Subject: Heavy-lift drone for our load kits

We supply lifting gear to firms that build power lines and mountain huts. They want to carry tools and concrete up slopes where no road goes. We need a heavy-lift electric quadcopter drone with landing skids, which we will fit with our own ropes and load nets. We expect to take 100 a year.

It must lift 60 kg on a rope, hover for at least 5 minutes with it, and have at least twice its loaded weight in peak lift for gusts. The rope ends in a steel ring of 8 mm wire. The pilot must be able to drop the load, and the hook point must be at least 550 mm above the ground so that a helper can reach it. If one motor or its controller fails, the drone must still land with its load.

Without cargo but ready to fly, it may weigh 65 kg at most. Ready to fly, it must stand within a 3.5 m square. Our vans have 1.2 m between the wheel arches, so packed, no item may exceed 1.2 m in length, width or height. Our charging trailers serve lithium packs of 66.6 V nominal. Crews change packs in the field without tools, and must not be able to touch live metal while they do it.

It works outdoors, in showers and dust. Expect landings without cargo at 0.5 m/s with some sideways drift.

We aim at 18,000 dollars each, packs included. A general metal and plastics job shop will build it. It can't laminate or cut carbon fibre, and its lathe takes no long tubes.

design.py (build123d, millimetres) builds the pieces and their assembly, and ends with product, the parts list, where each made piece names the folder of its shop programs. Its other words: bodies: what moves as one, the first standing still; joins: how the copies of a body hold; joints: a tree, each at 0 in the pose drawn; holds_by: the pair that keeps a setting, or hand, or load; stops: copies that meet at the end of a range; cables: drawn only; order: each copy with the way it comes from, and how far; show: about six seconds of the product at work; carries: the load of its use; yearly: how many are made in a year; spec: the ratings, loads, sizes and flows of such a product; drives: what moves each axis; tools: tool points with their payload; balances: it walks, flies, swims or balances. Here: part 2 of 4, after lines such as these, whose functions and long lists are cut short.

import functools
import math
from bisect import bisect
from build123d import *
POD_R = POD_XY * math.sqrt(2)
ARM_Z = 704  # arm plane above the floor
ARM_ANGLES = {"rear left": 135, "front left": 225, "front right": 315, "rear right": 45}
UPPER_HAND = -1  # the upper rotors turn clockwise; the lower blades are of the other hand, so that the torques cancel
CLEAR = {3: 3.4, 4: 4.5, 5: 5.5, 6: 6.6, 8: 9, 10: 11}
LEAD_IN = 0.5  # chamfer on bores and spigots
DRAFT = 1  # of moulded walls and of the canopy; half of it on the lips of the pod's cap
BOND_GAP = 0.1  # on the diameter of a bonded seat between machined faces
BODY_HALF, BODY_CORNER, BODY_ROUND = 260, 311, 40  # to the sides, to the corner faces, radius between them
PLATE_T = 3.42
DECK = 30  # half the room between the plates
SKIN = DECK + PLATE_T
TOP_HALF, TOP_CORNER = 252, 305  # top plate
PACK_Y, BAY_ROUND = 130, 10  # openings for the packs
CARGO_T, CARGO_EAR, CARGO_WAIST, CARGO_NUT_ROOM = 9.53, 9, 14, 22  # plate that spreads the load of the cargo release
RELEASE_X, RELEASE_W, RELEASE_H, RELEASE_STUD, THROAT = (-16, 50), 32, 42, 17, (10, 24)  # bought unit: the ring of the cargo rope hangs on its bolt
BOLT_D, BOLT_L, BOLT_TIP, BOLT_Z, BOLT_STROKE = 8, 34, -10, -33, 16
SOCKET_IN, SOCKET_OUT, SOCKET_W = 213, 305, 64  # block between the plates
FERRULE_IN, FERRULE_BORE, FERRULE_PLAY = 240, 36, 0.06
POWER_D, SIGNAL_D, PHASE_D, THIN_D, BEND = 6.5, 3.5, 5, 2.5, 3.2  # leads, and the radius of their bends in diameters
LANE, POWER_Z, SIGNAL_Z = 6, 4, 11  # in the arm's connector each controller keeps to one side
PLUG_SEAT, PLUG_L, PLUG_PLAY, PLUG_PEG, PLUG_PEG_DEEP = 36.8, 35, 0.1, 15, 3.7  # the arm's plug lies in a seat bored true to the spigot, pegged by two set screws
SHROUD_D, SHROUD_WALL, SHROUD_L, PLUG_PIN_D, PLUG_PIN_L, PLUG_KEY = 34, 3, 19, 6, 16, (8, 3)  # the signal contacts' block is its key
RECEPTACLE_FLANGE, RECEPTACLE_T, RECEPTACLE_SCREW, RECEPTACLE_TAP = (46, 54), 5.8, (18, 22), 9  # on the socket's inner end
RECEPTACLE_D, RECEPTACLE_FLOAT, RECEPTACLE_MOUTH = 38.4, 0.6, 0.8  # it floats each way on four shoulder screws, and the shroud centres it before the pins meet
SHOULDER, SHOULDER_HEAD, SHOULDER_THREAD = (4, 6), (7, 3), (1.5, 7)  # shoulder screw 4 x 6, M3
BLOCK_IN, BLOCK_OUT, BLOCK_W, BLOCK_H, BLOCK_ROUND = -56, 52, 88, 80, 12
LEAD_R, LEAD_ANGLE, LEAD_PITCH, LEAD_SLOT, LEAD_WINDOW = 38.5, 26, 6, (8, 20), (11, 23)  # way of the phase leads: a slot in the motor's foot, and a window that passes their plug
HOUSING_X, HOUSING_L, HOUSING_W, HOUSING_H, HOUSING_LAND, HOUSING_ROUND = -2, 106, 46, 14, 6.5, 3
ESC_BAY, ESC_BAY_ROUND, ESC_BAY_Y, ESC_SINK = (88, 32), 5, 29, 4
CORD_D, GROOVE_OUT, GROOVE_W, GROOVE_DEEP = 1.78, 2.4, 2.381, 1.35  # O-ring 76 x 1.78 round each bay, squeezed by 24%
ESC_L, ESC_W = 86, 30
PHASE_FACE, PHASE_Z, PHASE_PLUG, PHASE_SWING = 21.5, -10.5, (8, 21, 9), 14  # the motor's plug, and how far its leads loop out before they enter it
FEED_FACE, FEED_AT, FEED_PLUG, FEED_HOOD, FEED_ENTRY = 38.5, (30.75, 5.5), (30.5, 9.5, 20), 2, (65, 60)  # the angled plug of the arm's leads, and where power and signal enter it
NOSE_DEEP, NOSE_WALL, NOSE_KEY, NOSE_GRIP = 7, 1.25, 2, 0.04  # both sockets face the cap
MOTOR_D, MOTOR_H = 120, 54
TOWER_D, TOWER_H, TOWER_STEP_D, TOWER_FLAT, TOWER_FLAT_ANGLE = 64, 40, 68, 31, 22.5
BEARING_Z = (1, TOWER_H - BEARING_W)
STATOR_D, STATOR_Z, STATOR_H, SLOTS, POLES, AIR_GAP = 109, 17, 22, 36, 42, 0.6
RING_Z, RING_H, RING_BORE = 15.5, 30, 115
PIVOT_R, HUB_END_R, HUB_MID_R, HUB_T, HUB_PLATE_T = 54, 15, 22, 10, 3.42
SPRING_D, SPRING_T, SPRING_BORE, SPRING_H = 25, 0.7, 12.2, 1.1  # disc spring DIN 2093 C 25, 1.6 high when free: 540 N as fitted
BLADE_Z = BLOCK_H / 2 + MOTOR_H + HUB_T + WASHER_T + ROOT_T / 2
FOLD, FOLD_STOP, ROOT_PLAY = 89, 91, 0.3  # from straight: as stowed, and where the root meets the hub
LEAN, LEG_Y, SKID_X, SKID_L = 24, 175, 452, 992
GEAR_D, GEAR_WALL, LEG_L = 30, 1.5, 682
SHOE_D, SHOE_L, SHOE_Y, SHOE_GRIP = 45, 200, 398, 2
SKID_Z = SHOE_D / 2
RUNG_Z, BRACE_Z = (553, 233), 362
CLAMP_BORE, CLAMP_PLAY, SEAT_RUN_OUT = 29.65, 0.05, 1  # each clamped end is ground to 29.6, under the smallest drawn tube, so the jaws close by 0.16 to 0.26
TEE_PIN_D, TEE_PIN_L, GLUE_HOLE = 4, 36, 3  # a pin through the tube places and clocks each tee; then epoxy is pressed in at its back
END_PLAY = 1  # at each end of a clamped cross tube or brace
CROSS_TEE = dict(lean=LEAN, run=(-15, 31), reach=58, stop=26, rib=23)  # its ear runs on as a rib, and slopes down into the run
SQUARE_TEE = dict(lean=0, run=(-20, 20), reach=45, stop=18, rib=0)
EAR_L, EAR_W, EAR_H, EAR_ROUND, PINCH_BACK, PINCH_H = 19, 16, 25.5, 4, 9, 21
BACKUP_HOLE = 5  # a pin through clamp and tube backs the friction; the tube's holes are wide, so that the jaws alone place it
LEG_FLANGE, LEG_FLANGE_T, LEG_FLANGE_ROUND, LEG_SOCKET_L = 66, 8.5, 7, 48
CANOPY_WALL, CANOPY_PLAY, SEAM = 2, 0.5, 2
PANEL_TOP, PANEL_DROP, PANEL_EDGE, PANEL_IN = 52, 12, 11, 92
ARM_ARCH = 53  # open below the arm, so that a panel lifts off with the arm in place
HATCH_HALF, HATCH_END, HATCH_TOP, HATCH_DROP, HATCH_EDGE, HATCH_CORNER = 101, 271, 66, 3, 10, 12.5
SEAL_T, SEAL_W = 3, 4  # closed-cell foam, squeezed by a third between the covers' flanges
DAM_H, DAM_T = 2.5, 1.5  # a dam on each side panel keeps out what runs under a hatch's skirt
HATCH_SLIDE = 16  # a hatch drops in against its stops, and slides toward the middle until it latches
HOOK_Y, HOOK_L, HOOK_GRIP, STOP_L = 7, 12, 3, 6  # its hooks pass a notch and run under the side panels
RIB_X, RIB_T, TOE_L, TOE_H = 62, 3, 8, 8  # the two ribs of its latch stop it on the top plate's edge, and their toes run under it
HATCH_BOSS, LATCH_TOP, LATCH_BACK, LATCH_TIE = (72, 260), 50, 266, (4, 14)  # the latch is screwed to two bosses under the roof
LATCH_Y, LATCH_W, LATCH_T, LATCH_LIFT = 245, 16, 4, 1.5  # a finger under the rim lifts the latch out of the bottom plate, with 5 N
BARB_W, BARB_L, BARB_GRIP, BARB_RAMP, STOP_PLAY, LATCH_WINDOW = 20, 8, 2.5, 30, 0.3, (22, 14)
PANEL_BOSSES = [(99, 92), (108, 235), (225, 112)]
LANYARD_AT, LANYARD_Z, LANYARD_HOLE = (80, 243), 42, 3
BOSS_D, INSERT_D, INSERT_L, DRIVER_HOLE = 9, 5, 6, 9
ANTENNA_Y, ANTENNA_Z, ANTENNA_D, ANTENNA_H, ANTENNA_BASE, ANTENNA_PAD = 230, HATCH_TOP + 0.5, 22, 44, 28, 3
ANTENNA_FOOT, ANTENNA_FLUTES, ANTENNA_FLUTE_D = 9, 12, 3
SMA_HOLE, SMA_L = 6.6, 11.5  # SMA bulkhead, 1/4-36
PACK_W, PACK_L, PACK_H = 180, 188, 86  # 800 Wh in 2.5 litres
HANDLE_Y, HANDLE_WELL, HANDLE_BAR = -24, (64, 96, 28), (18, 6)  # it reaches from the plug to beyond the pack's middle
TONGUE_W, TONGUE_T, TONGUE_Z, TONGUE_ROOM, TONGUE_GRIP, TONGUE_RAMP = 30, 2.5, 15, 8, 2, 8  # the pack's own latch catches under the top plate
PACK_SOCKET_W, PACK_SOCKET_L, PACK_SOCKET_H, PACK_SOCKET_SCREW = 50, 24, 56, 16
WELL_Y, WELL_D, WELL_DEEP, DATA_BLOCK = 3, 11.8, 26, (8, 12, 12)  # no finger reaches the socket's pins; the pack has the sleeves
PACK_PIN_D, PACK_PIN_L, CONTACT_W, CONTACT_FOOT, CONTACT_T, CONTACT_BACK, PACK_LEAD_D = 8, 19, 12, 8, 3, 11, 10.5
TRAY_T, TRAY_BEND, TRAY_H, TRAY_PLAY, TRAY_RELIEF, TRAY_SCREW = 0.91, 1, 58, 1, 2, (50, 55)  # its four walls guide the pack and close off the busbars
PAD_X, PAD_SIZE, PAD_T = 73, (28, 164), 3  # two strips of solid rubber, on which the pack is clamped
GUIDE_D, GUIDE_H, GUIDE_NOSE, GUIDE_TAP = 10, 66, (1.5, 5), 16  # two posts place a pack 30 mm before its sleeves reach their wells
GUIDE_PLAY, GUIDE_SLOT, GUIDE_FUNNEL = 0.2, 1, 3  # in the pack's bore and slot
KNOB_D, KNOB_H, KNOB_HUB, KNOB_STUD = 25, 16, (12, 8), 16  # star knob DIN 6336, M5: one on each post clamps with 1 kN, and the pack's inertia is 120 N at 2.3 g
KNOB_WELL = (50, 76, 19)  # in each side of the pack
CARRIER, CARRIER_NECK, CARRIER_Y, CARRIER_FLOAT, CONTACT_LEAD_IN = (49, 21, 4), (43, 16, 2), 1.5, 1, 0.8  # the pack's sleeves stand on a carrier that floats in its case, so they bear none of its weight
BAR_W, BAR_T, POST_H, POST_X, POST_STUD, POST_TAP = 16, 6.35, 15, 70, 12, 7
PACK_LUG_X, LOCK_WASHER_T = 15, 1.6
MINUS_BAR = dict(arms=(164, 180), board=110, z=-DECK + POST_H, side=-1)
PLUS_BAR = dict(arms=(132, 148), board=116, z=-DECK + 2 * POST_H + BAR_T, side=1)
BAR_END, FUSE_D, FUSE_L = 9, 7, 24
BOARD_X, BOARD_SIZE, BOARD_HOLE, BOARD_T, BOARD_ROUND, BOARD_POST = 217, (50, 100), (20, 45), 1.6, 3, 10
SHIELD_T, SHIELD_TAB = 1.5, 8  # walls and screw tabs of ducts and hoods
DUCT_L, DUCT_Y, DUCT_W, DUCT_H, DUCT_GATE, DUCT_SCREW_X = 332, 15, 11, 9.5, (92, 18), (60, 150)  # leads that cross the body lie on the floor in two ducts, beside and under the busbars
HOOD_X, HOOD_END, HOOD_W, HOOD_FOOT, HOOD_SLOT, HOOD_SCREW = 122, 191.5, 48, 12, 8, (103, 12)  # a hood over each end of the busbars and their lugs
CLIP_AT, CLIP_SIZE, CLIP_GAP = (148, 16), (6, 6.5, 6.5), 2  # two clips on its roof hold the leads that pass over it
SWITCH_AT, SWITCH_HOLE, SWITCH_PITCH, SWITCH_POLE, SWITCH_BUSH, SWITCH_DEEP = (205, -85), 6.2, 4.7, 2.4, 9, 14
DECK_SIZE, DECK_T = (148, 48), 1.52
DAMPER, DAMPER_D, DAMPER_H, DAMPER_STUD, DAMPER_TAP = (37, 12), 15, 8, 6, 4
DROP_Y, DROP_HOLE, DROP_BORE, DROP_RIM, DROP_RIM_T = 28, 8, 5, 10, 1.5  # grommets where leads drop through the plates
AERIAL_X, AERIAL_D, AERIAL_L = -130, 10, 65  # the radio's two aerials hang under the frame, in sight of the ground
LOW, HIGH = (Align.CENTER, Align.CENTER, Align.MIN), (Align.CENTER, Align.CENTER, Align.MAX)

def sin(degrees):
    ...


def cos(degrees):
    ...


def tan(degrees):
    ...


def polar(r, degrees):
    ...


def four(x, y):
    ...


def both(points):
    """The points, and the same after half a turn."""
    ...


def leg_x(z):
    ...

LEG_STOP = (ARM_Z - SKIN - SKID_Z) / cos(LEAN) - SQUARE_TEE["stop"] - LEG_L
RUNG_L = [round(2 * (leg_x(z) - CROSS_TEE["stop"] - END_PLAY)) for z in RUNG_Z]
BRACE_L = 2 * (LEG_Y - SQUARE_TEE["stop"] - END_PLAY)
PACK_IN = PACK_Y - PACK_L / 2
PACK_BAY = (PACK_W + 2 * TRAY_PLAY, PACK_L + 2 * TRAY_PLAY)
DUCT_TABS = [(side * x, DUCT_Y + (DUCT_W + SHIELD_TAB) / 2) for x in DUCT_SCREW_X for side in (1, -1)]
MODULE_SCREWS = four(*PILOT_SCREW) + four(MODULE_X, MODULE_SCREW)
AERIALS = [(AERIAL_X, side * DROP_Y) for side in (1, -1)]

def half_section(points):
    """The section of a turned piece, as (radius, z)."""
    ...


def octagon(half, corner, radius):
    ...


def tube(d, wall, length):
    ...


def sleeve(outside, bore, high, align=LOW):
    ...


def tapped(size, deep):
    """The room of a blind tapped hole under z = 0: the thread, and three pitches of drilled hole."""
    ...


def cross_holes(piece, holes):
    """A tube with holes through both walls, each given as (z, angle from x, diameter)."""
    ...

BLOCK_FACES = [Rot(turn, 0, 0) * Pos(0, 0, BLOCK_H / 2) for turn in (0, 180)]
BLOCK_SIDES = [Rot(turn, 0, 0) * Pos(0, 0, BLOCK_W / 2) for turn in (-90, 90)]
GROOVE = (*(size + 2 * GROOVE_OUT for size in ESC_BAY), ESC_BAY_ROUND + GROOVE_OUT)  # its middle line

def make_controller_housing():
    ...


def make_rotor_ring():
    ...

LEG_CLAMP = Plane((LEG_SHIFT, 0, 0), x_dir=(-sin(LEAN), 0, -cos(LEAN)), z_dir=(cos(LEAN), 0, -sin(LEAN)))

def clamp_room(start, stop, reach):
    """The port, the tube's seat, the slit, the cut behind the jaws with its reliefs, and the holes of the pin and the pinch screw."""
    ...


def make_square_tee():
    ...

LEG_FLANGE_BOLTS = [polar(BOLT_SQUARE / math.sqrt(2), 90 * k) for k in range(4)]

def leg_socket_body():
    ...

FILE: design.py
def make_leg_socket():
    with BuildPart() as socket:
        add(leg_socket_body())
        with Locations(LEG_CLAMP):
            add(clamp_room(-LEG_FLANGE_T, LEG_STOP, LEG_SOCKET_L), mode=Mode.SUBTRACT)
        with Locations(*LEG_FLANGE_BOLTS):
            Cylinder(6 / 2, LEG_FLANGE_T, align=HIGH, mode=Mode.SUBTRACT)  # M6
    return socket.part


LEG_HOLES = [((z - SKID_Z) / cos(LEAN) - SQUARE_TEE["stop"] - LEG_L / 2, angle, TEE_PIN_D + 0.1) for z, angle in ((RUNG_Z[0], 90), (BRACE_Z, 0), (RUNG_Z[1], 90))]
SKID_HOLES = [(z, 0, TEE_PIN_D + 0.1) for z in (LEG_Y, -LEG_Y)]
SEAT_D, SQUARE_SEAT = CLAMP_BORE - CLAMP_PLAY, SQUARE_TEE["reach"] - SQUARE_TEE["stop"]
# ends: for the lower and the upper one, how far it enters its clamp, and the angle of its pin
LEG = dict(length=LEG_L, ends=[(SQUARE_SEAT, 0), (LEG_SOCKET_L - LEG_STOP, 90)], holes=LEG_HOLES)
CROSS_TUBES = [dict(length=length, ends=[(length / 2 - leg_x(z) + CROSS_TEE["reach"], 90)] * 2) for length, z in zip(RUNG_L, RUNG_Z)]
BRACE = dict(length=BRACE_L, ends=[(SQUARE_SEAT - END_PLAY, 0)] * 2)


def backup_holes(length, ends):
    return [(side * (length / 2 - seat + PINCH_BACK), angle, BACKUP_HOLE) for side, (seat, angle) in zip((-1, 1), ends)]


def tube_end(length, seat, side):
    """The outside of a ground end, from the end face to the drawn tube, as (radius, z)."""
    r = SEAT_D / 2
    return [(radius, side * (length / 2 - back)) for radius, back in ((r - LEAD_IN, 0), (r, LEAD_IN), (r, seat + SEAT_RUN_OUT), (GEAR_D / 2, seat + 2 * SEAT_RUN_OUT))]


def clamped_tube(length, ends, holes=()):
    foot, top = (tube_end(length, seat, side) for side, (seat, _) in zip((-1, 1), ends))
    bore = GEAR_D / 2 - GEAR_WALL
    with BuildPart() as part:
        revolve(half_section([(bore, -length / 2), *foot, *top[::-1], (bore, length / 2)]), Axis.Z)
    return cross_holes(part.part, [*holes, *backup_holes(length, ends)])


def make_leg():
    return clamped_tube(**LEG)


def make_skid():
    return cross_holes(tube(GEAR_D, GEAR_WALL, SKID_L), SKID_HOLES)


def make_upper_cross_tube():
    return clamped_tube(**CROSS_TUBES[0])


def make_lower_cross_tube():
    return clamped_tube(**CROSS_TUBES[1])


def make_side_brace():
    return clamped_tube(**BRACE)


def make_skid_sleeve():
    return tube(SHOE_D, (SHOE_D - GEAR_D + SHOE_GRIP) / 2, SHOE_L)


# ---- Canopy


def crown_radius(drop, half):
    return (half**2 + drop**2) / (2 * drop)


def crown(top, drop, half, inset):
    """All that lies under a crown which falls by drop from its top to half at each side."""
    radius = crown_radius(drop, half)
    span = half + 10
    edge = top - radius + math.sqrt((radius - inset) ** 2 - span**2)
    with BuildSketch(Plane.XZ) as section:
        with BuildLine():
            ThreePointArc((-span, edge), (0, top - inset), (span, edge))
            Polyline((span, edge), (span, -2 * DECK), (-span, -2 * DECK), (-span, edge))
        make_face()
    return section.sketch


def panel_top(x):
    return PANEL_TOP - PANEL_DROP * (x / BODY_HALF) ** 2


def canopy_body(inset):
    with BuildPart() as body:
        with BuildSketch(Plane.XY.offset(-DECK - inset)):
            add(octagon(BODY_HALF - inset, BODY_CORNER - inset, BODY_ROUND - inset))
        extrude(amount=4 * DECK, taper=DRAFT)
        extrude(crown(PANEL_TOP, PANEL_DROP, BODY_HALF, inset), amount=HATCH_END, both=True, mode=Mode.INTERSECT)
        fillet(body.faces().sort_by(Axis.Z)[-1].edges(), PANEL_EDGE - inset)
    return body.part


PANEL_SECTION = (PANEL_TOP, PANEL_DROP, BODY_HALF, PANEL_EDGE, -DECK)
HATCH_SECTION = (HATCH_TOP, HATCH_DROP, HATCH_HALF, HATCH_EDGE, -SKIN)
HOOK_OUT, NOTCH_OUT, STOP_Y = PANEL_IN - CANOPY_PLAY, PANEL_IN + HOOK_GRIP + CANOPY_PLAY, HOOK_Y + HOOK_L + HATCH_SLIDE
HOOK_Z, DAM_Z = panel_top(NOTCH_OUT) - CANOPY_WALL - CANOPY_PLAY, panel_top(PANEL_IN) + DAM_H
SKIRT_Z, SEAL_DEEP = panel_top(HATCH_HALF - 2 * CANOPY_WALL), CANOPY_PLAY + SEAL_W


def seam_band(section, outer, inner, corner):
    """A band that follows a cover's section, between two depths under its outside; only what lies right of and above the corner."""
    top, drop, half, edge, foot = section
    radius = crown_radius(drop, half)
    with BuildSketch() as band:
        for inset, mode in ((outer, Mode.ADD), (inner, Mode.SUBTRACT)):
            with BuildSketch(mode=Mode.PRIVATE) as under:
                with Locations((0, foot - inset)):
                    Trapezoid(2 * (half - inset), 4 * DECK, 90 - DRAFT, align=(Align.CENTER, Align.MIN))
                with Locations((0, top - radius)):
                    Circle(radius - inset, mode=Mode.INTERSECT)
                fillet(under.vertices().group_by(Axis.Y)[-1], edge - inset)
            add(under.sketch, mode=mode)
        with Locations(corner):
            Rectangle(2 * BODY_HALF, 2 * BODY_HALF, align=Align.MIN, mode=Mode.INTERSECT)
    return band.sketch


def seal_flange(section, corner):
    """It widens a cover's edge at the seam; its back has draft."""
    with BuildPart() as flange:
        with BuildSketch(Plane.XZ.offset(-SEAM / 2)):
            add(seam_band(section, CANOPY_WALL / 2, SEAL_DEEP, corner))
        extrude(amount=-CANOPY_WALL)
        split(bisect_by=Plane((0, SEAM / 2 + CANOPY_WALL, section[0]), z_dir=(0, cos(DRAFT / 2), -sin(DRAFT / 2))), keep=Keep.BOTTOM)
    return flange.part


def screw_boss(top, foot):
    """A boss for an insert: it hangs from a wall whose outside is at top."""
    high = top - foot - CANOPY_WALL
    with BuildPart() as boss:
        with Locations((0, 0, foot)):
            Cone(BOSS_D / 2, BOSS_D / 2 + high * tan(DRAFT / 2), high + CANOPY_WALL / 2, align=LOW)
            Cylinder(INSERT_D / 2, INSERT_L + 0.5, align=LOW, mode=Mode.SUBTRACT)
            Cone(INSERT_D / 2 - 0.2, INSERT_D / 2 - 0.2 - high * tan(DRAFT / 2), high + CANOPY_WALL, align=LOW, mode=Mode.SUBTRACT)
    return boss.part


@functools.cache
def make_side_panel_a():
    foot, roof = ARM_ARCH / 2 + 2 * DECK * tan(DRAFT), panel_top(PANEL_IN) - CANOPY_WALL / 2
    dam, notch = PANEL_IN + CANOPY_PLAY, (STOP_Y - HOOK_L - 2, STOP_Y + CANOPY_PLAY)
    with BuildPart() as panel:
        add(canopy_body(0))
        add(canopy_body(CANOPY_WALL), mode=Mode.SUBTRACT)
        split(bisect_by=Plane((PANEL_IN, 0, roof), z_dir=(cos(DRAFT / 2), 0, sin(DRAFT / 2))), keep=Keep.TOP)
        split(bisect_by=Plane.XZ.offset(-SEAM / 2), keep=Keep.BOTTOM)
        add(seal_flange(PANEL_SECTION, (PANEL_IN + SEAL_W, -DECK)))
        with BuildSketch(Plane.XY.offset(roof)):  # the dam, its way round the notch, and the hook's stop
            with Locations((dam, SEAM / 2)):
                Rectangle(DAM_T, BODY_HALF - 1.5 * PANEL_EDGE, align=Align.MIN)
            with Locations((dam, notch[0] - DAM_T)):
                Rectangle(NOTCH_OUT + DAM_T - dam, notch[1] - notch[0] + 2 * DAM_T, align=Align.MIN)
            with Locations((PANEL_IN, STOP_Y)):
                Rectangle(2 * CANOPY_WALL, STOP_L, align=(Align.CENTER, Align.MIN))
        extrude(amount=DAM_Z - roof)
        with Locations((HOOK_OUT, notch[0], roof)):
            Box(NOTCH_OUT - HOOK_OUT, notch[1] - notch[0], PANEL_DROP, align=(Align.MIN, Align.MIN, Align.CENTER), mode=Mode.SUBTRACT)
        for x, y in PANEL_BOSSES:  # they stand on the top plate
            with Locations((x, y)):
                add(screw_boss(panel_top(x), SKIN))
        with BuildSketch(Plane(polar(BODY_CORNER, 45), x_dir=polar(1, 135), z_dir=polar(1, 45))):
            with BuildLine():
                ThreePointArc((ARM_ARCH / 2, 0), (0, ARM_ARCH / 2), (-ARM_ARCH / 2, 0))
                Polyline((-ARM_ARCH / 2, 0), (-foot, -2 * DECK), (foot, -2 * DECK), (ARM_ARCH / 2, 0))
            make_face()
        extrude(amount=3 * CANOPY_WALL, both=True, mode=Mode.SUBTRACT)
    return panel.part


def make_side_panel_b():
    with BuildPart() as panel:
        add(make_side_panel_a())
        mirror(about=Plane.YZ, mode=Mode.REPLACE)
    return panel.part


def make_panel_seal():
    with BuildPart() as seal:
        with BuildSketch():
            add(seam_band(PANEL_SECTION, CANOPY_PLAY, SEAL_DEEP, (PANEL_IN, -DECK)))
            with Locations((PANEL_IN, DAM_Z)):  # it closes the dam
                Rectangle(CANOPY_WALL, SEAL_W, align=(Align.MIN, Align.MAX))
        extrude(amount=SEAL_T)
    return seal.part


def hatch_body(inset):
    with BuildPart() as body:
        with BuildSketch(Plane.XY.offset(-SKIN - inset)):
            RectangleRounded(2 * (HATCH_HALF - inset), 2 * (HATCH_END - inset), HATCH_CORNER - inset)
        extrude(amount=4 * DECK, taper=DRAFT)
        extrude(crown(HATCH_TOP, HATCH_DROP, HATCH_HALF, inset), amount=HATCH_END + 1, both=True, mode=Mode.INTERSECT)
        fillet(body.faces().sort_by(Axis.Z)[-1].edges(), HATCH_EDGE - inset)
        if not inset:
            with BuildSketch(Plane.XY.offset(ANTENNA_Z - CANOPY_WALL)):
                with Locations((0, ANTENNA_Y)):
                    Circle(ANTENNA_BASE / 2 + 0.5)
            extrude(amount=CANOPY_WALL, taper=10)
    return body.part


def hatch_fittings():
    """On each side: half of the seal's flange, the hook that reaches under a side panel, and a boss for the latch."""
    stem, low = HOOK_OUT - CANOPY_WALL, HOOK_Z - CANOPY_WALL
    with BuildPart() as fittings:
        add(seal_flange(HATCH_SECTION, (0, SKIRT_Z)))
        split(bisect_by=Plane.YZ.offset(stem), keep=Keep.BOTTOM)
        with BuildSketch(Plane.XY.offset(HOOK_Z)), Locations((stem, HOOK_Y)):
            Rectangle(CANOPY_WALL, HOOK_L, align=Align.MIN)
        extrude(amount=HATCH_TOP - HOOK_Z, taper=-DRAFT / 2)
        with Locations((stem, HOOK_Y, low)):
            Box(CANOPY_WALL, HOOK_L, CANOPY_WALL, align=Align.MIN)
        with BuildSketch(Plane.YZ.offset(HOOK_OUT)):
            Polygon((HOOK_Y, low), (HOOK_Y + HOOK_L, low), (HOOK_Y + HOOK_L, HOOK_Z), (HOOK_Y + 2, HOOK_Z), (HOOK_Y, HOOK_Z - 1), align=None)
        extrude(amount=CANOPY_PLAY + HOOK_GRIP)
        with Locations(HATCH_BOSS):
            add(screw_boss(HATCH_TOP, LATCH_TOP))
        add(hatch_body(CANOPY_WALL / 2), mode=Mode.INTERSECT)
        mirror(about=Plane.YZ)
    return fittings.part


def make_hatch():
    edge, far = BODY_HALF + CANOPY_PLAY, 2 * HATCH_END
    side_view = [(SEAM / 2, 2 * HATCH_TOP), (SEAM / 2, SKIRT_Z), (edge - (SKIRT_Z + SKIN) * tan(DRAFT), SKIRT_Z), (edge, -SKIN), (far, -SKIN), (far, 2 * HATCH_TOP)]
    with BuildPart() as hatch:
        add(hatch_body(0))
        add(hatch_body(CANOPY_WALL), mode=Mode.SUBTRACT)
        with BuildSketch(Plane.YZ) as profile:  # the skirts rest on the side panels
            Polygon(*side_view, align=None)
            fillet(profile.vertices().sort_by_distance(side_view[2])[0], PANEL_EDGE + CANOPY_PLAY)
        extrude(amount=2 * HATCH_HALF, both=True, mode=Mode.INTERSECT)
        add(hatch_fittings())
        with BuildSketch(Plane.XY.offset(ANTENNA_Z - 1)):  # flat seat for the antenna's nut
            with Locations((0, ANTENNA_Y)):
                Circle(ANTENNA_BASE / 4)
        extrude(amount=1 - ANTENNA_PAD, taper=10)
        with Locations((0, ANTENNA_Y, ANTENNA_Z)):
            Hole(SMA_HOLE / 2, depth=ANTENNA_PAD)
    return hatch.part


def make_hatch_seal():
    with BuildPart() as seal:
        extrude(seam_band(HATCH_SECTION, CANOPY_PLAY, SEAL_DEEP, (-HATCH_HALF, SKIRT_Z)), amount=SEAL_T)
    return seal.part


LATCH_Z, LATCH_SCREWS = LATCH_LIFT - DECK, [(side * HATCH_BOSS[0], HATCH_BOSS[1]) for side in (1, -1)]


def make_hatch_latch():
    stop, under, tip, ramp = TOP_HALF + STOP_PLAY, DECK - CANOPY_PLAY, -DECK - BARB_GRIP, (BARB_GRIP + CANOPY_PLAY) / tan(BARB_RAMP)
    toe = [(stop, under), (stop - TOE_L + 3, under), (stop - TOE_L, under - 1.5), (stop - TOE_L, under - TOE_H / 2), (stop, under - TOE_H)]
    with BuildPart() as latch:
        with BuildSketch(Plane.YZ.offset(RIB_X), Plane.YZ.offset(-RIB_X - RIB_T)):
            Polygon((stop, LATCH_Z), (LATCH_BACK, LATCH_Z), (LATCH_BACK, LATCH_TOP), (stop, LATCH_TOP), *toe, align=None)
            with Locations((BODY_HALF, LANYARD_Z)):
                Circle(LANYARD_HOLE / 2, mode=Mode.SUBTRACT)
        extrude(amount=RIB_T)
        with BuildSketch(Plane.XY.offset(LATCH_TOP)):
            with Locations((0, LATCH_BACK)):
                RectangleRounded(2 * (HATCH_BOSS[0] + LATCH_BACK - HATCH_BOSS[1]), LATCH_BACK - stop, RIB_T, align=(Align.CENTER, Align.MAX))
            with Locations(*LATCH_SCREWS):
                Circle(CLEAR[4] / 2, mode=Mode.SUBTRACT)
        extrude(amount=-RIB_T)
        with Locations((0, LATCH_BACK, LATCH_Z)):
            Box(2 * RIB_X, *LATCH_TIE, align=(Align.CENTER, Align.MAX, Align.MIN))
        with Locations((-BARB_W / 2, LATCH_Y, LATCH_Z)):  # the arm springs from one rib
            Box(BARB_W / 2 + RIB_X + RIB_T, LATCH_W, LATCH_T, align=Align.MIN)
        with BuildSketch(Plane.YZ):
            Polygon((LATCH_Y, LATCH_Z), (LATCH_Y, CANOPY_PLAY - DECK), (LATCH_Y + ramp, tip), (LATCH_Y + BARB_L, tip), (LATCH_Y + BARB_L, LATCH_Z), align=None)
        extrude(amount=BARB_W / 2, both=True)
    return latch.part


# ---- Electrics


def bar_taps(bar):
    places = {6: [PACK_LUG_X, *bar["arms"]], 4: [bar["board"]]}
    return {size: both([(x, 0) for x in xs]) for size, xs in places.items()}


def busbar(bar):
    with BuildPart() as strip:
        with BuildSketch():
            RectangleRounded(2 * (max(*bar["arms"], bar["board"]) + BAR_END), BAR_W, 3)
            for d, places in [*bar_taps(bar).items(), (CLEAR[5], both([(POST_X, 0)]))]:
                with Locations(*places):
                    Circle(d / 2, mode=Mode.SUBTRACT)
        extrude(amount=BAR_T)
    return strip.part


def make_minus_busbar():
    return busbar(MINUS_BAR)


def make_plus_busbar():
    return busbar(PLUS_BAR)


TRAY_WALLS = (PACK_L - 2 * TRAY_RELIEF, PACK_W - 2 * TRAY_RELIEF)
TRAY_NOTCH = (PACK_SOCKET_W + 2 * TRAY_PLAY, 2 * (PACK_SOCKET_L + TRAY_PLAY))
TRAY_GATE = (TONGUE_W + 4, TONGUE_RAMP + 4)  # for the pack's latch


def make_battery_tray():
    with BuildPart() as tray:
        for plane, inside, length in zip((Plane.XZ, Plane.YZ), PACK_BAY, TRAY_WALLS):
            with BuildSketch(plane):
                RectangleRounded(inside + 2 * TRAY_T, 2 * TRAY_H, TRAY_BEND + TRAY_T, align=(Align.CENTER, Align.MIN))
                with Locations((0, TRAY_H)):
                    RectangleRounded(inside, 2 * (TRAY_H - TRAY_T), TRAY_BEND, mode=Mode.SUBTRACT)
                    Rectangle(2 * inside, TRAY_H, align=(Align.CENTER, Align.MIN), mode=Mode.SUBTRACT)
            extrude(amount=length / 2, both=True)
        with BuildSketch():
            with Locations((0, -PACK_L / 2)):
                RectangleRounded(*TRAY_NOTCH, 2)
            with Locations(*four(*TRAY_SCREW)):
                Circle(CLEAR[3] / 2)
            with Locations((PAD_X, 0), (-PAD_X, 0)):
                Circle(CLEAR[5] / 2)
        extrude(amount=TRAY_H, mode=Mode.SUBTRACT)
        with BuildSketch(Plane.XZ), Locations((0, TRAY_H)):
            RectangleRounded(TRAY_GATE[0], 2 * TRAY_GATE[1], 2)
        extrude(amount=-PACK_L, mode=Mode.SUBTRACT)
    return tray.part


def make_battery_pad():
    with BuildPart() as pad:
        with BuildSketch():
            RectangleRounded(*PAD_SIZE, 5)
            Circle(GUIDE_D / 2 + 0.5, mode=Mode.SUBTRACT)
        extrude(amount=PAD_T)
    return pad.part


def guide_ends():
    r = GUIDE_D / 2
    return [(r - LEAD_IN, 0), (r, LEAD_IN)], [(r, GUIDE_H - GUIDE_NOSE[1]), (r - GUIDE_NOSE[0], GUIDE_H)]


def make_pack_post():
    foot, nose = guide_ends()
    with BuildPart() as guide:
        revolve(half_section([(0, 0), *foot, *nose, (0, GUIDE_H)]), Axis.Z)
        with Locations(Plane.XY.offset(GUIDE_H), Plane.YX):
            add(tapped(5, GUIDE_TAP), mode=Mode.SUBTRACT)
    return guide.part


def make_lead_duct():
    """Open toward the floor and at both ends; a lead from each arm comes in by a gate in its outer wall."""
    with BuildPart() as duct:
        with BuildSketch(Plane.YZ):
            with Locations((DUCT_Y, 0)):
                RectangleRounded(DUCT_W, 2 * DUCT_H, 2 * SHIELD_T)
                RectangleRounded(DUCT_W - 2 * SHIELD_T, 2 * (DUCT_H - SHIELD_T), SHIELD_T, mode=Mode.SUBTRACT)
        extrude(amount=DUCT_L / 2, both=True)
        split(bisect_by=Plane.XY, keep=Keep.TOP)
        with Locations((DUCT_GATE[0], DUCT_Y, 0), (-DUCT_GATE[0], DUCT_Y, 0)):
            Box(DUCT_GATE[1], DUCT_W, DUCT_H - SHIELD_T, align=(Align.CENTER, Align.MIN, Align.MIN), mode=Mode.SUBTRACT)
        with BuildSketch(), Locations(*DUCT_TABS):
            Circle(SHIELD_TAB / 2)
            Rectangle(SHIELD_TAB, SHIELD_TAB / 2, align=(Align.CENTER, Align.MAX))
            Circle(CLEAR[3] / 2, mode=Mode.SUBTRACT)
        extrude(amount=SHIELD_T)
    return duct.part


CLIP_Z = SKIN + 5


def make_busbar_hood():
    """From the middle of the body. Its roof is screwed to the top plate and its end wall stands on the floor; the arms' leads leave by slots."""
    start, skirt = HOOD_SCREW[0] - SHIELD_TAB / 2, MINUS_BAR["z"]
    with BuildPart() as hood:
        with Locations((HOOD_END, 0, skirt)):
            Box(HOOD_END - HOOD_X, HOOD_W, SKIN - skirt, align=(Align.MAX, Align.CENTER, Align.MIN))
        with Locations((HOOD_END - SHIELD_T, 0, skirt)):
            Box(HOOD_END, HOOD_W - 2 * SHIELD_T, SKIN - skirt, align=(Align.MAX, Align.CENTER, Align.MIN), mode=Mode.SUBTRACT)
        for bar in (MINUS_BAR, PLUS_BAR):
            with BuildSketch(Plane.XZ), Locations(*[(x, skirt) for x in bar["arms"]]):
                SlotCenterToCenter(2 * (bar["z"] + lug_mouth("arm")[1] + LUGS["arm"][2] - skirt), HOOD_SLOT, rotation=90)
            extrude(amount=HOOD_W, both=True, mode=Mode.SUBTRACT)
        with Locations((HOOD_END, 0, -DECK)):
            Box(SHIELD_T, HOOD_FOOT, skirt + DECK, align=(Align.MAX, Align.CENTER, Align.MIN))
        with BuildSketch(Plane.XY.offset(SKIN)):
            with Locations((HOOD_END, 0)):
                Rectangle(HOOD_END - start, HOOD_W, align=(Align.MAX, Align.CENTER))
            with Locations(HOOD_SCREW, (HOOD_SCREW[0], -HOOD_SCREW[1])):
                Circle(CLEAR[3] / 2, mode=Mode.SUBTRACT)
        extrude(amount=SHIELD_T)
        with BuildSketch(Plane.YZ.offset(CLIP_AT[0])), GridLocations(2 * CLIP_AT[1], 0, 2, 1):
            with Locations((0, SKIN + SHIELD_T)):
                Rectangle(*CLIP_SIZE[1:], align=(Align.CENTER, Align.MIN))
            with Locations((0, CLIP_Z)):
                Circle(SIGNAL_D / 2, mode=Mode.SUBTRACT)
                Rectangle(CLIP_GAP, CLIP_SIZE[2], align=(Align.CENTER, Align.MIN), mode=Mode.SUBTRACT)
        extrude(amount=CLIP_SIZE[0] / 2, both=True)
    return hood.part

def make_avionics_tray():
    with BuildPart() as tray:
        with BuildSketch():
            RectangleRounded(*DECK_SIZE, 5)
            for size, places in ((4, four(*DAMPER)), (3, MODULE_SCREWS)):
                with Locations(*places):
                    Circle(CLEAR[size] / 2, mode=Mode.SUBTRACT)
        extrude(amount=DECK_T)
    return tray.part


def make_power_board():
    with BuildPart() as board:
        with BuildSketch():
            RectangleRounded(*BOARD_SIZE, BOARD_ROUND)
            with Locations(*four(*BOARD_HOLE)):
                Circle(3.2 / 2, mode=Mode.SUBTRACT)
        extrude(amount=BOARD_T)
    return board.part


# ---- Bought pieces

BUTTON_HEAD = {3: (5.7, 1.65, 2), 4: (7.6, 2.2, 2.5), 5: (9.5, 2.75, 3), 6: (10.5, 3.3, 4), 8: (14, 4.4, 5)}  # ISO 7380: across, high, key
CAP_HEAD = {4: (7, 4, 3), 5: (8.5, 5, 4), 6: (10, 6, 5)}  # ISO 4762
LOCK_NUT = {5: (8, 4.7, 6.2), 6: (10, 5.2, 7)}  # ISO 7040: across flats, hexagon, overall
LUGS = {"board": (4.3, 8, 0.8, 16, 3.3, 1.7, 5), "arm": (6.4, 11, 2, 26, 6.8, 4.8, 9), "pack": (6.4, 16, 2.4, 39, 10.6, 8.2, 15)}  # hole, palm width and thickness, length, tube, bore, barrel


@functools.cache
def screw(d, length, heads="button"):
    across, high, key = (BUTTON_HEAD if heads == "button" else CAP_HEAD)[d]
    r, tip = across / 2, 0.12 * d
    rim = [(r, 0.15 * high), (0.9 * r, 0.4 * high), (0.7 * r, 0.75 * high), (0.62 * key, high)] if heads == "button" else [(r, 0.9 * high), (r - 0.1 * high, high)]
    with BuildPart() as part:
        revolve(half_section([(0, -length), (d / 2 - tip, -length), (d / 2, tip - length), (d / 2, 0), (r, 0), *rim, (0, high)]), Axis.Z)
        with BuildSketch(Plane.XY.offset(high)):
            RegularPolygon(key / 2, 6, major_radius=False)
        extrude(amount=-0.55 * high, mode=Mode.SUBTRACT)
    return part.part


def lock_nut(d):
    flats, hexagon, high = LOCK_NUT[d]
    with BuildPart() as nut:
        with BuildSketch():
            RegularPolygon(flats / 2, 6, major_radius=False)
        extrude(amount=hexagon)
        Cylinder(0.45 * flats, high, align=LOW)
        Hole(d / 2)
    return nut.part


def make_release_nut():
    with BuildPart() as nut:
        extrude(hexagon(16), amount=5)
        Hole(10 / 2)
    return nut.part


def set_screw(d, length):
    tip = 0.12 * d
    with BuildPart() as part:
        revolve(half_section([(0, -length), (d / 2 - tip, -length), (d / 2, tip - length), (d / 2, 0), (0, 0)]), Axis.Z)
        extrude(hexagon(d / 2), amount=-d / 2, mode=Mode.SUBTRACT)
    return part.part


def make_disc_spring():
    """As fitted, with its rim on z = 0."""
    rim, eye = SPRING_D / 2, SPRING_BORE / 2
    with BuildPart() as disc:
        revolve(half_section([(rim, 0), (rim, SPRING_T), (eye, SPRING_H), (eye, SPRING_H - SPRING_T)]), Axis.Z)
    return disc.part


def make_lock_washer():
    """Pressed flat."""
    with BuildPart() as washer:
        add(sleeve(9.9, 6.7, LOCK_WASHER_T))
        with Locations(Location((5, 0, LOCK_WASHER_T / 2), (30, 0, 0))):
            Box(5, 0.3, 4 * LOCK_WASHER_T, mode=Mode.SUBTRACT)
    return washer.part


def dowel(d, length):
    with BuildPart() as pin:
        Cylinder(d / 2, length, align=LOW)
        chamfer(pin.edges().filter_by(GeomType.CIRCLE), d / 10)
    return pin.part


YOKE_R, TOOTH_W, TOOTH_TIP, COIL_R, COIL_W, COIL_OVER = 38, 4, (1.5, 7.5), (39.5, 52), 6.6, 5


def make_stator_core():
    r = STATOR_D / 2
    with BuildPart() as core:
        with BuildSketch(Plane.XY.offset(STATOR_Z)):
            Circle(YOKE_R)
            with PolarLocations(r - 0.15, SLOTS):
                Rectangle(r - YOKE_R + 1, TOOTH_W, align=(Align.MAX, Align.CENTER))
                Rectangle(*TOOTH_TIP, align=(Align.MAX, Align.CENTER))
            Circle(TOWER_D / 2, mode=Mode.SUBTRACT)
            with PolarLocations(TOWER_FLAT + 0.05, 1, start_angle=TOWER_FLAT_ANGLE):
                Rectangle(3, 20, align=(Align.MIN, Align.CENTER))
        extrude(amount=STATOR_H)
    return core.part


def make_stator_winding():
    with BuildPart() as coil:
        with BuildSketch(Plane.YZ.offset(COIL_R[0])):
            with Locations((0, STATOR_Z + STATOR_H / 2)):
                Rectangle(COIL_W, STATOR_H + 2 * COIL_OVER)
                Rectangle(TOOTH_W, STATOR_H, mode=Mode.SUBTRACT)
        extrude(amount=COIL_R[1] - COIL_R[0])
    with BuildPart() as winding:
        with Locations((0, 0, STATOR_Z - COIL_OVER - 1)):  # the ring that joins the coils and takes the three leads
            add(sleeve(2 * COIL_R[0] + 3, TOWER_STEP_D + 2, COIL_OVER - 1))
        with PolarLocations(0, SLOTS):
            add(coil.part)
    return winding.part


def make_magnet_ring():
    bore = STATOR_D / 2 + AIR_GAP
    with BuildPart() as ring:
        with BuildSketch(Plane.XY.offset(STATOR_Z)):
            Circle((RING_BORE - BOND_GAP) / 2)
            Circle(bore, mode=Mode.SUBTRACT)
            with PolarLocations(bore, POLES):
                Rectangle(3.6, 1.2, mode=Mode.SUBTRACT)
        extrude(amount=STATOR_H)
    return ring.part


PHASE_AT = (polar(LEAD_R, LEAD_ANGLE)[1], PHASE_Z)


def keyed_nose(size, grip=0):
    """The nose of a pod's plug, toward -x; two cut corners key it."""
    wide, high = (v - 2 * NOSE_WALL + grip for v in size[1:])
    with BuildPart() as nose:
        with BuildSketch(Plane.YZ) as section:
            Rectangle(wide, high)
            chamfer(section.vertices().group_by(Axis.X if wide > high else Axis.Y)[-1], NOSE_KEY)
        extrude(amount=-NOSE_DEEP)
    return nose.part


def pod_plug(size, hood=0):
    """From the socket's face outward along x, with a groove for the fingers; a hood over it takes leads from the side."""
    with BuildPart() as plug:
        with BuildSketch(Plane.YZ):
            RectangleRounded(*size[1:], min(size[1:]) / 3)
            if hood:
                with Locations((0, hood)):
                    RectangleRounded(*size[1:], 1)
        extrude(amount=size[0])
        with Locations((size[0] / 2, 0, 0)), Locations((0, 0, size[2] / 2 + hood), (0, 0, -size[2] / 2)):
            Cylinder(0.8, size[1], rotation=(90, 0, 0), mode=Mode.SUBTRACT)
        add(keyed_nose(size, NOSE_GRIP))
        chamfer(plug.faces().sort_by(Axis.X)[0].edges(), LEAD_IN)
    return plug.part


def make_speed_controller():
    """In the pod's frame, on the +y side: heat spreader, six transistors, board, capacitors, and the sockets for motor and arm."""
    seat = Plane((HOUSING_X, BLOCK_W / 2 + ESC_SINK, 0), x_dir=(1, 0, 0), z_dir=(0, -1, 0))
    board, top = seat.offset(6), BLOCK_W / 2 + ESC_SINK - 6
    with BuildPart() as unit:
        with BuildSketch(seat):
            RectangleRounded(ESC_L, ESC_W, ESC_BAY_ROUND)
        extrude(amount=2)
        with Locations(seat.offset(2)), GridLocations(24, 14, 3, 2):
            Box(12, 10, 2.4, align=LOW)
        with BuildSketch(board):
            RectangleRounded(ESC_L, ESC_W, ESC_BAY_ROUND)
        extrude(amount=-1.6)
        with Locations(board), Locations(*[(x, 0, 4.8) for x in (-34, -23, -12)]):
            Cylinder(5, 25, rotation=(90, 0, 0))
        with Locations(board), Locations((4, -5), (12, 7)):
            Box(9, 9, 1.5, align=LOW)
        for face, (y, z), size in ((PHASE_FACE, PHASE_AT, PHASE_PLUG), (FEED_FACE, FEED_AT, FEED_PLUG)):
            with Locations((face, y - size[1] / 2, z)):
                Box(NOSE_DEEP + 2, top - y + size[1] / 2, size[2], align=(Align.MAX, Align.MIN, Align.CENTER))
            with Locations((face, y, z)):
                add(keyed_nose(size), mode=Mode.SUBTRACT)
    return unit.part


def make_housing_seal():
    """As it lies in its groove, unsqueezed."""
    with BuildSketch() as groove:
        RectangleRounded(*GROOVE)
    path = groove.face().outer_wire()
    with BuildPart() as ring:
        with BuildSketch(Plane(path @ 0 + (0, 0, GROOVE_DEEP - CORD_D / 2), z_dir=path % 0)):
            Circle(CORD_D / 2)
        sweep(path=path)
    return ring.part


def make_tube_plug():
    """Its ribs are drawn as the tube folds them back."""
    r, grip = GEAR_D / 2, GEAR_D / 2 - GEAR_WALL
    ribs = [p for z in (-2, -5, -8, -11) for p in ((grip - 1.2, z), (grip, z), (grip, z - 0.9), (grip - 1.2, z - 0.9))]
    with BuildPart() as plug:
        revolve(half_section([(0, 4), (r - 1.6, 4), (r, 2.4), (r, 0), (grip - 1.2, 0), *ribs, (grip - 1.2, -13), (grip - 2.8, -13), (grip - 2.8, 0), (0, 0)]), Axis.Z)
    return plug.part


def make_cargo_release():
    """Under its mounting face: two cheeks with the throat between them, and the case of the bolt's drive."""
    with BuildPart() as release:
        with BuildSketch(Plane.XZ):
            with Locations((RELEASE_X[0], 0)):
                RectangleRounded(RELEASE_X[1] - RELEASE_X[0], RELEASE_H, 4, align=(Align.MIN, Align.MAX))
            with Locations((0, -RELEASE_H)):
                SlotOverall(2 * THROAT[1], THROAT[0], rotation=90, mode=Mode.SUBTRACT)
        extrude(amount=RELEASE_W / 2, both=True)
        with BuildSketch(Plane.YZ.offset(BOLT_TIP)), Locations((0, BOLT_Z)):
            Circle(BOLT_D / 2 + 0.05)
        extrude(amount=BOLT_L + BOLT_STROKE, mode=Mode.SUBTRACT)
        Cylinder(10 / 2, RELEASE_STUD, align=LOW)  # M10
        chamfer(release.edges().group_by(Axis.Z)[-1], 0.9)
    return release.part


def make_release_bolt():
    with BuildPart() as bolt:
        with BuildSketch(Plane.YZ.offset(BOLT_TIP)), Locations((0, BOLT_Z)):
            Circle(BOLT_D / 2)
        extrude(amount=BOLT_L)
        chamfer(bolt.edges().filter_by(GeomType.CIRCLE), LEAD_IN)
    return bolt.part


def make_antenna():
    with BuildPart() as antenna:
        Cone(ANTENNA_BASE / 2, ANTENNA_BASE / 2 - 1, ANTENNA_FOOT, align=LOW)
        with Locations((0, 0, 2)), PolarLocations(ANTENNA_BASE / 2, ANTENNA_FLUTES):
            Cylinder(ANTENNA_FLUTE_D / 2, ANTENNA_FOOT, align=LOW, mode=Mode.SUBTRACT)
        Cone(ANTENNA_D / 2 + 0.5, ANTENNA_D / 2 - 1, ANTENNA_H, align=LOW)
        fillet(antenna.faces().sort_by(Axis.Z)[-1].edges(), 3)
        Cylinder(6.35 / 2, SMA_L, align=HIGH)  # SMA bulkhead, 1/4-36
    return antenna.part


def thin_nut(d):
    with BuildPart() as nut:
        with BuildSketch():
            RegularPolygon(4, 6, major_radius=False)
            Circle(d / 2, mode=Mode.SUBTRACT)
        extrude(amount=-2)
    return nut.part


def make_aerial():
    with BuildPart() as aerial:
        Cone(AERIAL_D / 2, AERIAL_D / 2 - 1, AERIAL_L, align=LOW)
        fillet(aerial.faces().sort_by(Axis.Z)[-1].edges(), 3)
        Cylinder(6.35 / 2, SMA_L, align=HIGH)  # SMA bulkhead, 1/4-36
    return aerial.part


def make_plate_grommet():
    with BuildPart() as grommet:
        with Locations((0, 0, -DROP_RIM_T / 2), (0, 0, PLATE_T + DROP_RIM_T / 2)):
            Cylinder(DROP_RIM / 2, DROP_RIM_T)
        fillet(grommet.edges().filter_by(GeomType.CIRCLE), 0.4 * DROP_RIM_T)
        Cylinder(DROP_HOLE / 2, PLATE_T, align=LOW)
        Hole(DROP_BORE / 2)
    return grommet.part


def plug_nose(play):
    """The shroud, the four power pins and the block of signal contacts, under z = 0."""
    with BuildPart() as nose:
        with BuildSketch():
            Circle(SHROUD_D / 2 + play)
            Circle(SHROUD_D / 2 - SHROUD_WALL - play, mode=Mode.SUBTRACT)
        extrude(amount=-SHROUD_L - 5 * play)
        with BuildSketch():
            with Locations(*four(LANE, LANE)):
                Circle(PLUG_PIN_D / 2)
            with Locations((0, SIGNAL_Z)):
                Rectangle(*(size + 2 * play for size in PLUG_KEY))
        extrude(amount=-PLUG_PIN_L - 5 * play)
    return nose.part


def make_arm_plug():
    r = (PLUG_SEAT - PLUG_PLAY) / 2
    with BuildPart() as plug:
        Cylinder(r, PLUG_L, align=LOW)
        chamfer(plug.faces().sort_by(Axis.Z)[-1].edges(), LEAD_IN / 2)
        add(plug_nose(0))
        chamfer(plug.faces().sort_by(Axis.Z)[0].edges(), 1)
        chamfer(plug.edges().filter_by_position(Axis.Z, -PLUG_PIN_L - LEAD_IN, LEAD_IN - PLUG_PIN_L), LEAD_IN)
        with Locations((0, 0, PLUG_PEG)), PolarLocations(PLUG_SEAT / 2, 2):
            Cylinder(3.1 / 2, 2 * PLUG_PEG_DEEP, rotation=(0, 90, 0), mode=Mode.SUBTRACT)
    return plug.part


def make_arm_receptacle():
    face, groove = FERRULE_IN - SOCKET_IN, SHROUD_D / 2 + PLUG_PLAY
    with BuildPart() as receptacle:
        with BuildSketch():
            RectangleRounded(*RECEPTACLE_FLANGE, 4)
            with Locations(*four(*RECEPTACLE_SCREW)):
                Circle(SHOULDER[0] / 2 + RECEPTACLE_FLOAT, mode=Mode.SUBTRACT)
        extrude(amount=-RECEPTACLE_T)
        Cylinder(RECEPTACLE_D / 2, face - LEAD_IN, align=LOW)
        chamfer(receptacle.faces().sort_by(Axis.Z)[-1].edges(), LEAD_IN)
        with Locations((0, 0, face)):
            add(plug_nose(PLUG_PLAY), mode=Mode.SUBTRACT)
        with Locations((0, 0, face - LEAD_IN)):
            Cone(groove, groove + RECEPTACLE_MOUTH, RECEPTACLE_MOUTH, align=HIGH, mode=Mode.SUBTRACT)
    return receptacle.part


def make_shoulder_screw():
    neck, long = SHOULDER_THREAD
    with BuildPart() as part:
        Cylinder(3 / 2, long, align=HIGH)
        chamfer(part.edges().group_by(Axis.Z)[0], 0.3)
        with Locations((0, 0, -neck)):
            add(sleeve(4, 2.2, neck), mode=Mode.SUBTRACT)
        Cylinder(SHOULDER[0] / 2, SHOULDER[1], align=LOW)
        with Locations((0, 0, SHOULDER[1])):
            Cylinder(SHOULDER_HEAD[0] / 2, SHOULDER_HEAD[1], align=LOW)
        chamfer(part.edges().group_by(Axis.Z)[-1], 0.3)
        with BuildSketch(Plane.XY.offset(SHOULDER[1] + SHOULDER_HEAD[1])):
            add(hexagon(2))
        extrude(amount=-SHOULDER_HEAD[1] / 2, mode=Mode.SUBTRACT)
    return part.part


PACK_Z = TRAY_T + PAD_T - DECK
PACK_ROOF = PACK_SOCKET_H - DECK - PACK_Z + 0.5
WELLS = [(side * PACK_LUG_X, WELL_Y) for side in (1, -1)]


def carrier(play=0):
    """The plate that bears the pack's sleeves, or with play the room that it floats in."""
    with BuildPart() as plate:
        for (wide, long, high), z in ((CARRIER_NECK, 0), (CARRIER, CARRIER_NECK[2])):
            with Locations((0, CARRIER_Y, z)):
                Box(wide + 2 * play, long + 2 * play, high + play / 5, align=LOW)
    return plate.part


def make_pack_plug():
    play = 0.3
    with BuildPart() as plug:
        Box(*(size - play for size in DATA_BLOCK), align=HIGH)
        chamfer(plug.edges().group_by(Axis.Z)[0], CONTACT_LEAD_IN)
        with Locations(*WELLS):
            add(sleeve(WELL_D - play, PACK_PIN_D, WELL_DEEP - play, HIGH))
        chamfer(plug.edges().group_by(Axis.Z)[0], LEAD_IN)
        add(carrier())
    return plug.part


def make_pack_knob():
    with BuildPart() as knob:
        with BuildSketch(Plane.XY.offset(KNOB_HUB[1])) as star:
            Circle(KNOB_D / 2)
            with PolarLocations(0.56 * KNOB_D, 7):
                Circle(0.15 * KNOB_D, mode=Mode.SUBTRACT)
            fillet(star.vertices(), 1.5)
        extrude(amount=KNOB_H - KNOB_HUB[1])
        Cylinder(KNOB_HUB[0] / 2, KNOB_HUB[1], align=LOW)
        Cylinder(5 / 2, KNOB_STUD, align=HIGH)  # M5
        chamfer(knob.edges().group_by(Axis.Z)[0], LEAD_IN)
    return knob.part


def make_battery_pack():
    catch, end, bore = DECK - PACK_Z, PACK_L / 2, GUIDE_D + GUIDE_PLAY
    with BuildPart() as pack:
        with BuildSketch():
            RectangleRounded(PACK_W, PACK_L, BAY_ROUND)
        extrude(amount=PACK_H)
        chamfer(pack.edges().group_by(Axis.Z)[0] + pack.edges().group_by(Axis.Z)[-1], 2)
        with Locations((0, -end, 0)):  # it slides down over its socket
            Box(PACK_SOCKET_W + 2 * TRAY_PLAY, 2 * (PACK_SOCKET_L + TRAY_PLAY), PACK_ROOF, align=LOW, mode=Mode.SUBTRACT)
        with Locations((0, PACK_SOCKET_L / 2 - end, PACK_ROOF)):
            add(carrier(CARRIER_FLOAT), mode=Mode.SUBTRACT)
        with BuildSketch(Plane.XY.offset(PACK_H)), Locations((PACK_W / 2, 0), (-PACK_W / 2, 0)):
            RectangleRounded(2 * KNOB_WELL[0], KNOB_WELL[1], 2 * BAY_ROUND)
        extrude(amount=-KNOB_WELL[2], mode=Mode.SUBTRACT)
        with BuildSketch():  # a bore and a slot for the posts, each with a funnel
            with Locations((PAD_X, 0)):
                Circle(bore / 2)
            with Locations((-PAD_X, 0)):
                SlotOverall(bore + GUIDE_SLOT, bore)
        extrude(amount=PACK_H, mode=Mode.SUBTRACT)
        with GridLocations(2 * PAD_X, 0, 2, 1):
            Cone(bore / 2 + GUIDE_FUNNEL, bore / 2 - 1, GUIDE_FUNNEL + 1, align=LOW, mode=Mode.SUBTRACT)
        with Locations(*[(x, 0, PACK_H - KNOB_WELL[2]) for x in (PAD_X, -PAD_X)]):  # a steel seat for each knob
            add(sleeve(2 * GUIDE_D, CLEAR[6], 1.5, HIGH))
        with BuildSketch(Plane.XY.offset(PACK_H)), Locations((0, HANDLE_Y)):
            RectangleRounded(*HANDLE_WELL[:2], BAY_ROUND)
        extrude(amount=-HANDLE_WELL[2], mode=Mode.SUBTRACT)
        with BuildSketch(Plane.XZ.offset(-HANDLE_Y)), Locations((0, PACK_H - HANDLE_BAR[1] / 2)):
            RectangleRounded(*HANDLE_BAR, 2)
        extrude(amount=HANDLE_WELL[1] / 2, both=True)
        with Locations((0, end, TONGUE_Z)):
            Box(TONGUE_W + 2, 2 * TONGUE_ROOM, PACK_H, align=LOW, mode=Mode.SUBTRACT)
        with BuildSketch(Plane.YZ):
            barb = [(end, catch - TONGUE_RAMP), (end + TRAY_PLAY + TONGUE_GRIP, catch), (end, catch)]
            Polygon((end - TONGUE_T, TONGUE_Z), (end, TONGUE_Z), *barb, (end, PACK_H - 2), (end - TONGUE_T, PACK_H - 2), align=None)
        extrude(amount=TONGUE_W / 2, both=True)
        with Locations((0, end - 4 * TONGUE_ROOM, PACK_H)):  # power button: the sleeves are dead until the pack is seated and this is pressed
            add(sleeve(16, 12, 1.5, HIGH), mode=Mode.SUBTRACT)
    return pack.part


def make_battery_contact():
    """The pin stands on z = 0; the strap before it takes the lead."""
    with BuildPart() as contact:
        with Locations((0, -CONTACT_BACK, -CONTACT_FOOT)):
            Box(CONTACT_W, CONTACT_BACK + CONTACT_W / 2, CONTACT_FOOT, align=(Align.CENTER, Align.MIN, Align.MIN))
            Box(CONTACT_W, CONTACT_T, CONTACT_FOOT + WELL_DEEP - 2, align=(Align.CENTER, Align.MIN, Align.MIN))
        Cylinder(PACK_PIN_D / 2, PACK_PIN_L, align=LOW)
        chamfer(contact.edges().filter_by(GeomType.CIRCLE).sort_by(Axis.Z)[-1], CONTACT_LEAD_IN)
    return contact.part


def make_battery_socket():
    with BuildPart() as socket:
        Box(PACK_SOCKET_W, PACK_SOCKET_L, PACK_SOCKET_H, align=LOW)
        chamfer(socket.edges().group_by(Axis.Z)[-1], 1.5)
        with Locations((0, 0, PACK_SOCKET_H)):
            Box(*DATA_BLOCK, align=HIGH, mode=Mode.SUBTRACT)
            with Locations(*WELLS):
                Cone(WELL_D / 2, WELL_D / 2 + CONTACT_LEAD_IN, CONTACT_LEAD_IN, align=HIGH, mode=Mode.SUBTRACT)
        with Locations((0, 0, PACK_SOCKET_H - WELL_DEEP)), Locations(*WELLS):
            Cylinder(WELL_D / 2, WELL_DEEP, align=LOW, mode=Mode.SUBTRACT)
            add(make_battery_contact(), mode=Mode.SUBTRACT)
        for bar in (MINUS_BAR, PLUS_BAR):
            with Locations(Location((bar["side"] * PACK_LUG_X, WELL_Y - CONTACT_BACK, DECK + bar["z"] + lug_mouth("pack")[1]), (90, 0, 0))):
                Cylinder(PACK_LEAD_D / 2 + 0.25, PACK_SOCKET_L, align=LOW, mode=Mode.SUBTRACT)
        with Locations((PACK_SOCKET_SCREW, 0), (-PACK_SOCKET_SCREW, 0)):
            Cylinder(4 / 2, 9, align=LOW, mode=Mode.SUBTRACT)
    return socket.part


def post(outline, high, d, stud, deep):
    with BuildPart() as part:
        extrude(outline, amount=high)
        Cylinder(d / 2, stud, align=HIGH)
        with Locations((0, 0, high)):
            Hole(d / 2, depth=deep)
    return part.part


def hexagon(flats):
    with BuildSketch() as outline:
        RegularPolygon(flats / 2, 6, major_radius=False)
    return outline.sketch


def make_board_standoff():
    with BuildPart() as standoff:
        extrude(hexagon(5.5), amount=BOARD_POST)
        Hole(3 / 2)
    return standoff.part


def make_damper():
    with BuildSketch() as outline:
        Circle(DAMPER_D / 2)
    return post(outline.sketch, DAMPER_H, 4, DAMPER_STUD, DAMPER_TAP)


def lug_mouth(kind):
    """How far from its screw a lug takes the lead, and how high above the busbar's underside."""
    return LUGS[kind][3] - LUGS[kind][1] / 2, BAR_T + LUGS[kind][4] / 2


def lug(kind):
    hole, width, thick, length, across, bore, barrel = LUGS[kind]
    end = length - width / 2
    with BuildPart() as part:
        with BuildSketch():
            Circle(width / 2)
            with Locations((width / 4, 0)):
                Rectangle(width / 2 + 0.2, width)
            Circle(hole / 2, mode=Mode.SUBTRACT)
        extrude(amount=thick)
        with BuildSketch(Plane.YZ.offset(width / 2)), Locations((0, thick / 2)):
            RectangleRounded(width, thick, 0.2 * thick)
        with BuildSketch(Plane.YZ.offset(end - barrel)), Locations((0, across / 2)):
            RectangleRounded(across, across, across / 2 - 0.02)
        loft()
        with BuildSketch(Plane.YZ.offset(end - barrel)), Locations((0, across / 2)):
            Circle(across / 2)
        extrude(amount=barrel)
        with BuildSketch(Plane.YZ.offset(end)), Locations((0, across / 2)):
            Circle(bore / 2)
        extrude(amount=-barrel, mode=Mode.SUBTRACT)
        with Locations((end - barrel + 1.3, 0, across)):  # to see that the wire is home
            Cylinder(0.8, across, mode=Mode.SUBTRACT)
    return part.part


def make_fused_lug():
    with BuildPart() as part:
        add(lug("board"))
        with BuildSketch(Plane.YZ.offset(lug_mouth("board")[0])), Locations((0, LUGS["board"][4] / 2)):
            Circle(FUSE_D / 2)
        extrude(amount=FUSE_L)
        chamfer(part.faces().sort_by(Axis.X)[-1].edges(), 1.5)
    return part.part


def module(size, screws):
    with BuildPart() as case:
        with BuildSketch():
            RectangleRounded(*size[:2], 3)
        extrude(amount=size[2])
        chamfer(case.edges().group_by(Axis.Z)[-1], 1.5)
        with Locations(*screws):
            Cylinder(3 / 2, 6, align=LOW, mode=Mode.SUBTRACT)
    return case.part


def make_arming_switch():
    with BuildPart() as switch:
        Box(13.2, 12.2, 9.7, align=HIGH)
        with GridLocations(SWITCH_PITCH, 2 * SWITCH_POLE, 3, 2):
            Box(0.8, 2, SWITCH_DEEP, align=HIGH)
        Cylinder(6 / 2, SWITCH_BUSH, align=LOW)  # M6 x 0.75
        with Locations(Location((0, 0, SWITCH_BUSH - 3), (0, 6, 0))):
            Cone(1.1, 1.4, 13, align=LOW)
    return switch.part


# ---- Where the copies stand

FLIP = Rot(180, 0, 0)
BODY = Pos(0, 0, ARM_Z)
HALVES = [BODY, BODY * Rot(0, 0, 180)]
CORNERS = [BODY * Rot(0, 0, a) for a in ARM_ANGLES.values()]
PODS = [corner * Pos(POD_R, 0, 0) for corner in CORNERS]
MOTORS = [pod * face for pod in PODS for face in BLOCK_FACES]  # upper, lower, pod by pod
POD_SIDES = [pod * side for pod in PODS for side in BLOCK_SIDES]
POD_HALVES = [pod * turn for pod in PODS for turn in (Location(), FLIP)]  # each motor with its controller
HUBS = [motor * Pos(0, 0, MOTOR_H) for motor in MOTORS]
ROTORS = [f"{corner} {level}" for corner in ARM_ANGLES for level in ("upper", "lower")]
HANDS = [UPPER_HAND, -UPPER_HAND] * len(PODS)
BLADES = [pod * Pos(0, side * level * PIVOT_R, level * BLADE_Z) * Rot(0, 0, side * level * (90 + FOLD)) for pod in PODS for level in (1, -1) for side in (1, -1)]

GEAR_SIDES = [Location(), Rot(0, 0, 180)]  # left, right
LEG_FEET = [side * Pos(-SKID_X, y, SKID_Z) * Rot(0, LEAN, 0) for side in GEAR_SIDES for y in (-LEG_Y, LEG_Y)]
SKIDS = [side * Pos(-SKID_X, 0, SKID_Z) * Rot(0, LEAN, 0) * Rot(-90, 0, 0) for side in GEAR_SIDES]
CROSS_TEES = [side * Pos(-leg_x(z), y, z) for side in GEAR_SIDES for z in RUNG_Z for y in (-LEG_Y, LEG_Y)]
BRACE_TEES = [foot * Pos(0, 0, (BRACE_Z - SKID_Z) / cos(LEAN)) * Rot(0, 0, 90 - 180 * (k % 2)) for k, foot in enumerate(LEG_FEET)]
SKID_TEES = [foot * Location(Plane((0, 0, 0), x_dir=(0, 0, 1), z_dir=(0, 1 - 2 * (k % 2), 0))) for k, foot in enumerate(LEG_FEET)]
LEG_SOCKETS = [side * Pos(-LEG_Y, y, ARM_Z - SKIN) for side in GEAR_SIDES for y in (-LEG_Y, LEG_Y)]
CLAMPS = [(at, CROSS_TEE["reach"]) for at in CROSS_TEES] + [(at, SQUARE_TEE["reach"]) for at in BRACE_TEES + SKID_TEES] + [(at * Location(LEG_CLAMP), LEG_SOCKET_L) for at in LEG_SOCKETS]
PINCH_SCREWS = [at * Pos(reach - PINCH_BACK, EAR_W / 2, PINCH_H) * Rot(-90, 0, 0) for at, reach in CLAMPS]
CLAMP_PINS = [at * Pos(reach - PINCH_BACK, 0, 0) * Rot(-90, 0, 0) for at, reach in CLAMPS]
TEE_PINS = [at * Rot(90 - 180 * (k % 2), 0, 0) for k, at in enumerate(CROSS_TEES + BRACE_TEES + SKID_TEES)]

CARGO = BODY * Pos(0, 0, -SKIN - CARGO_T)
CARGO_POINT = [0, 0, round(CARGO.position.Z + BOLT_Z, 2)]
TRAY_Z = SKIN + DAMPER_H
BARS = [MINUS_BAR, PLUS_BAR]
BOARD_Z = BOARD_POST - DECK


def along(r):
    return [corner * Location(Plane((r, 0, 0), x_dir=(0, 1, 0), z_dir=(1, 0, 0))) for corner in CORNERS]


def on(frames, points=((0, 0),), z=0, turn=Location()):
    return [frame * Pos(x, y, z) * turn for frame in frames for x, y in points]


def flanks(r, out):
    """On both sides of each arm, with z pointing out."""
    return [frame * Rot(0, turn, 0) * Pos(0, 0, out) for frame in along(r) for turn in (90, -90)]


def above(points, z):
    return on([BODY], points, z)


def below(points, z):
    return on([BODY], points, z, FLIP)


def bar_screws(kind):
    """Where lugs of this kind lie on the busbars, with y toward the lead."""
    return [half * Pos(x, 0, bar["z"] + BAR_T) for bar in BARS for half in HALVES for x in {"arm": bar["arms"], "board": [bar["board"]], "pack": [bar["side"] * PACK_LUG_X]}[kind]]


def copies(piece, places):
    return [place * piece for place in places]


if __name__ == "__main__":
    rotor_ring, housing, square_tee, controller = make_rotor_ring(), make_controller_housing(), make_square_tee(), make_speed_controller()
    housings = on(POD_SIDES, [(HOUSING_X, 0)])
    bearings = [motor * Pos(0, 0, z) for motor in MOTORS for z in BEARING_Z]
    antennas, aerials = on(HALVES, [(0, ANTENNA_Y)], ANTENNA_Z), below(AERIALS, -SKIN)
    sockets, board_lugs = on(HALVES, [(0, PACK_IN + PACK_SOCKET_L / 2)], -DECK), on(bar_screws("board"), turn=Rot(0, 0, 90))
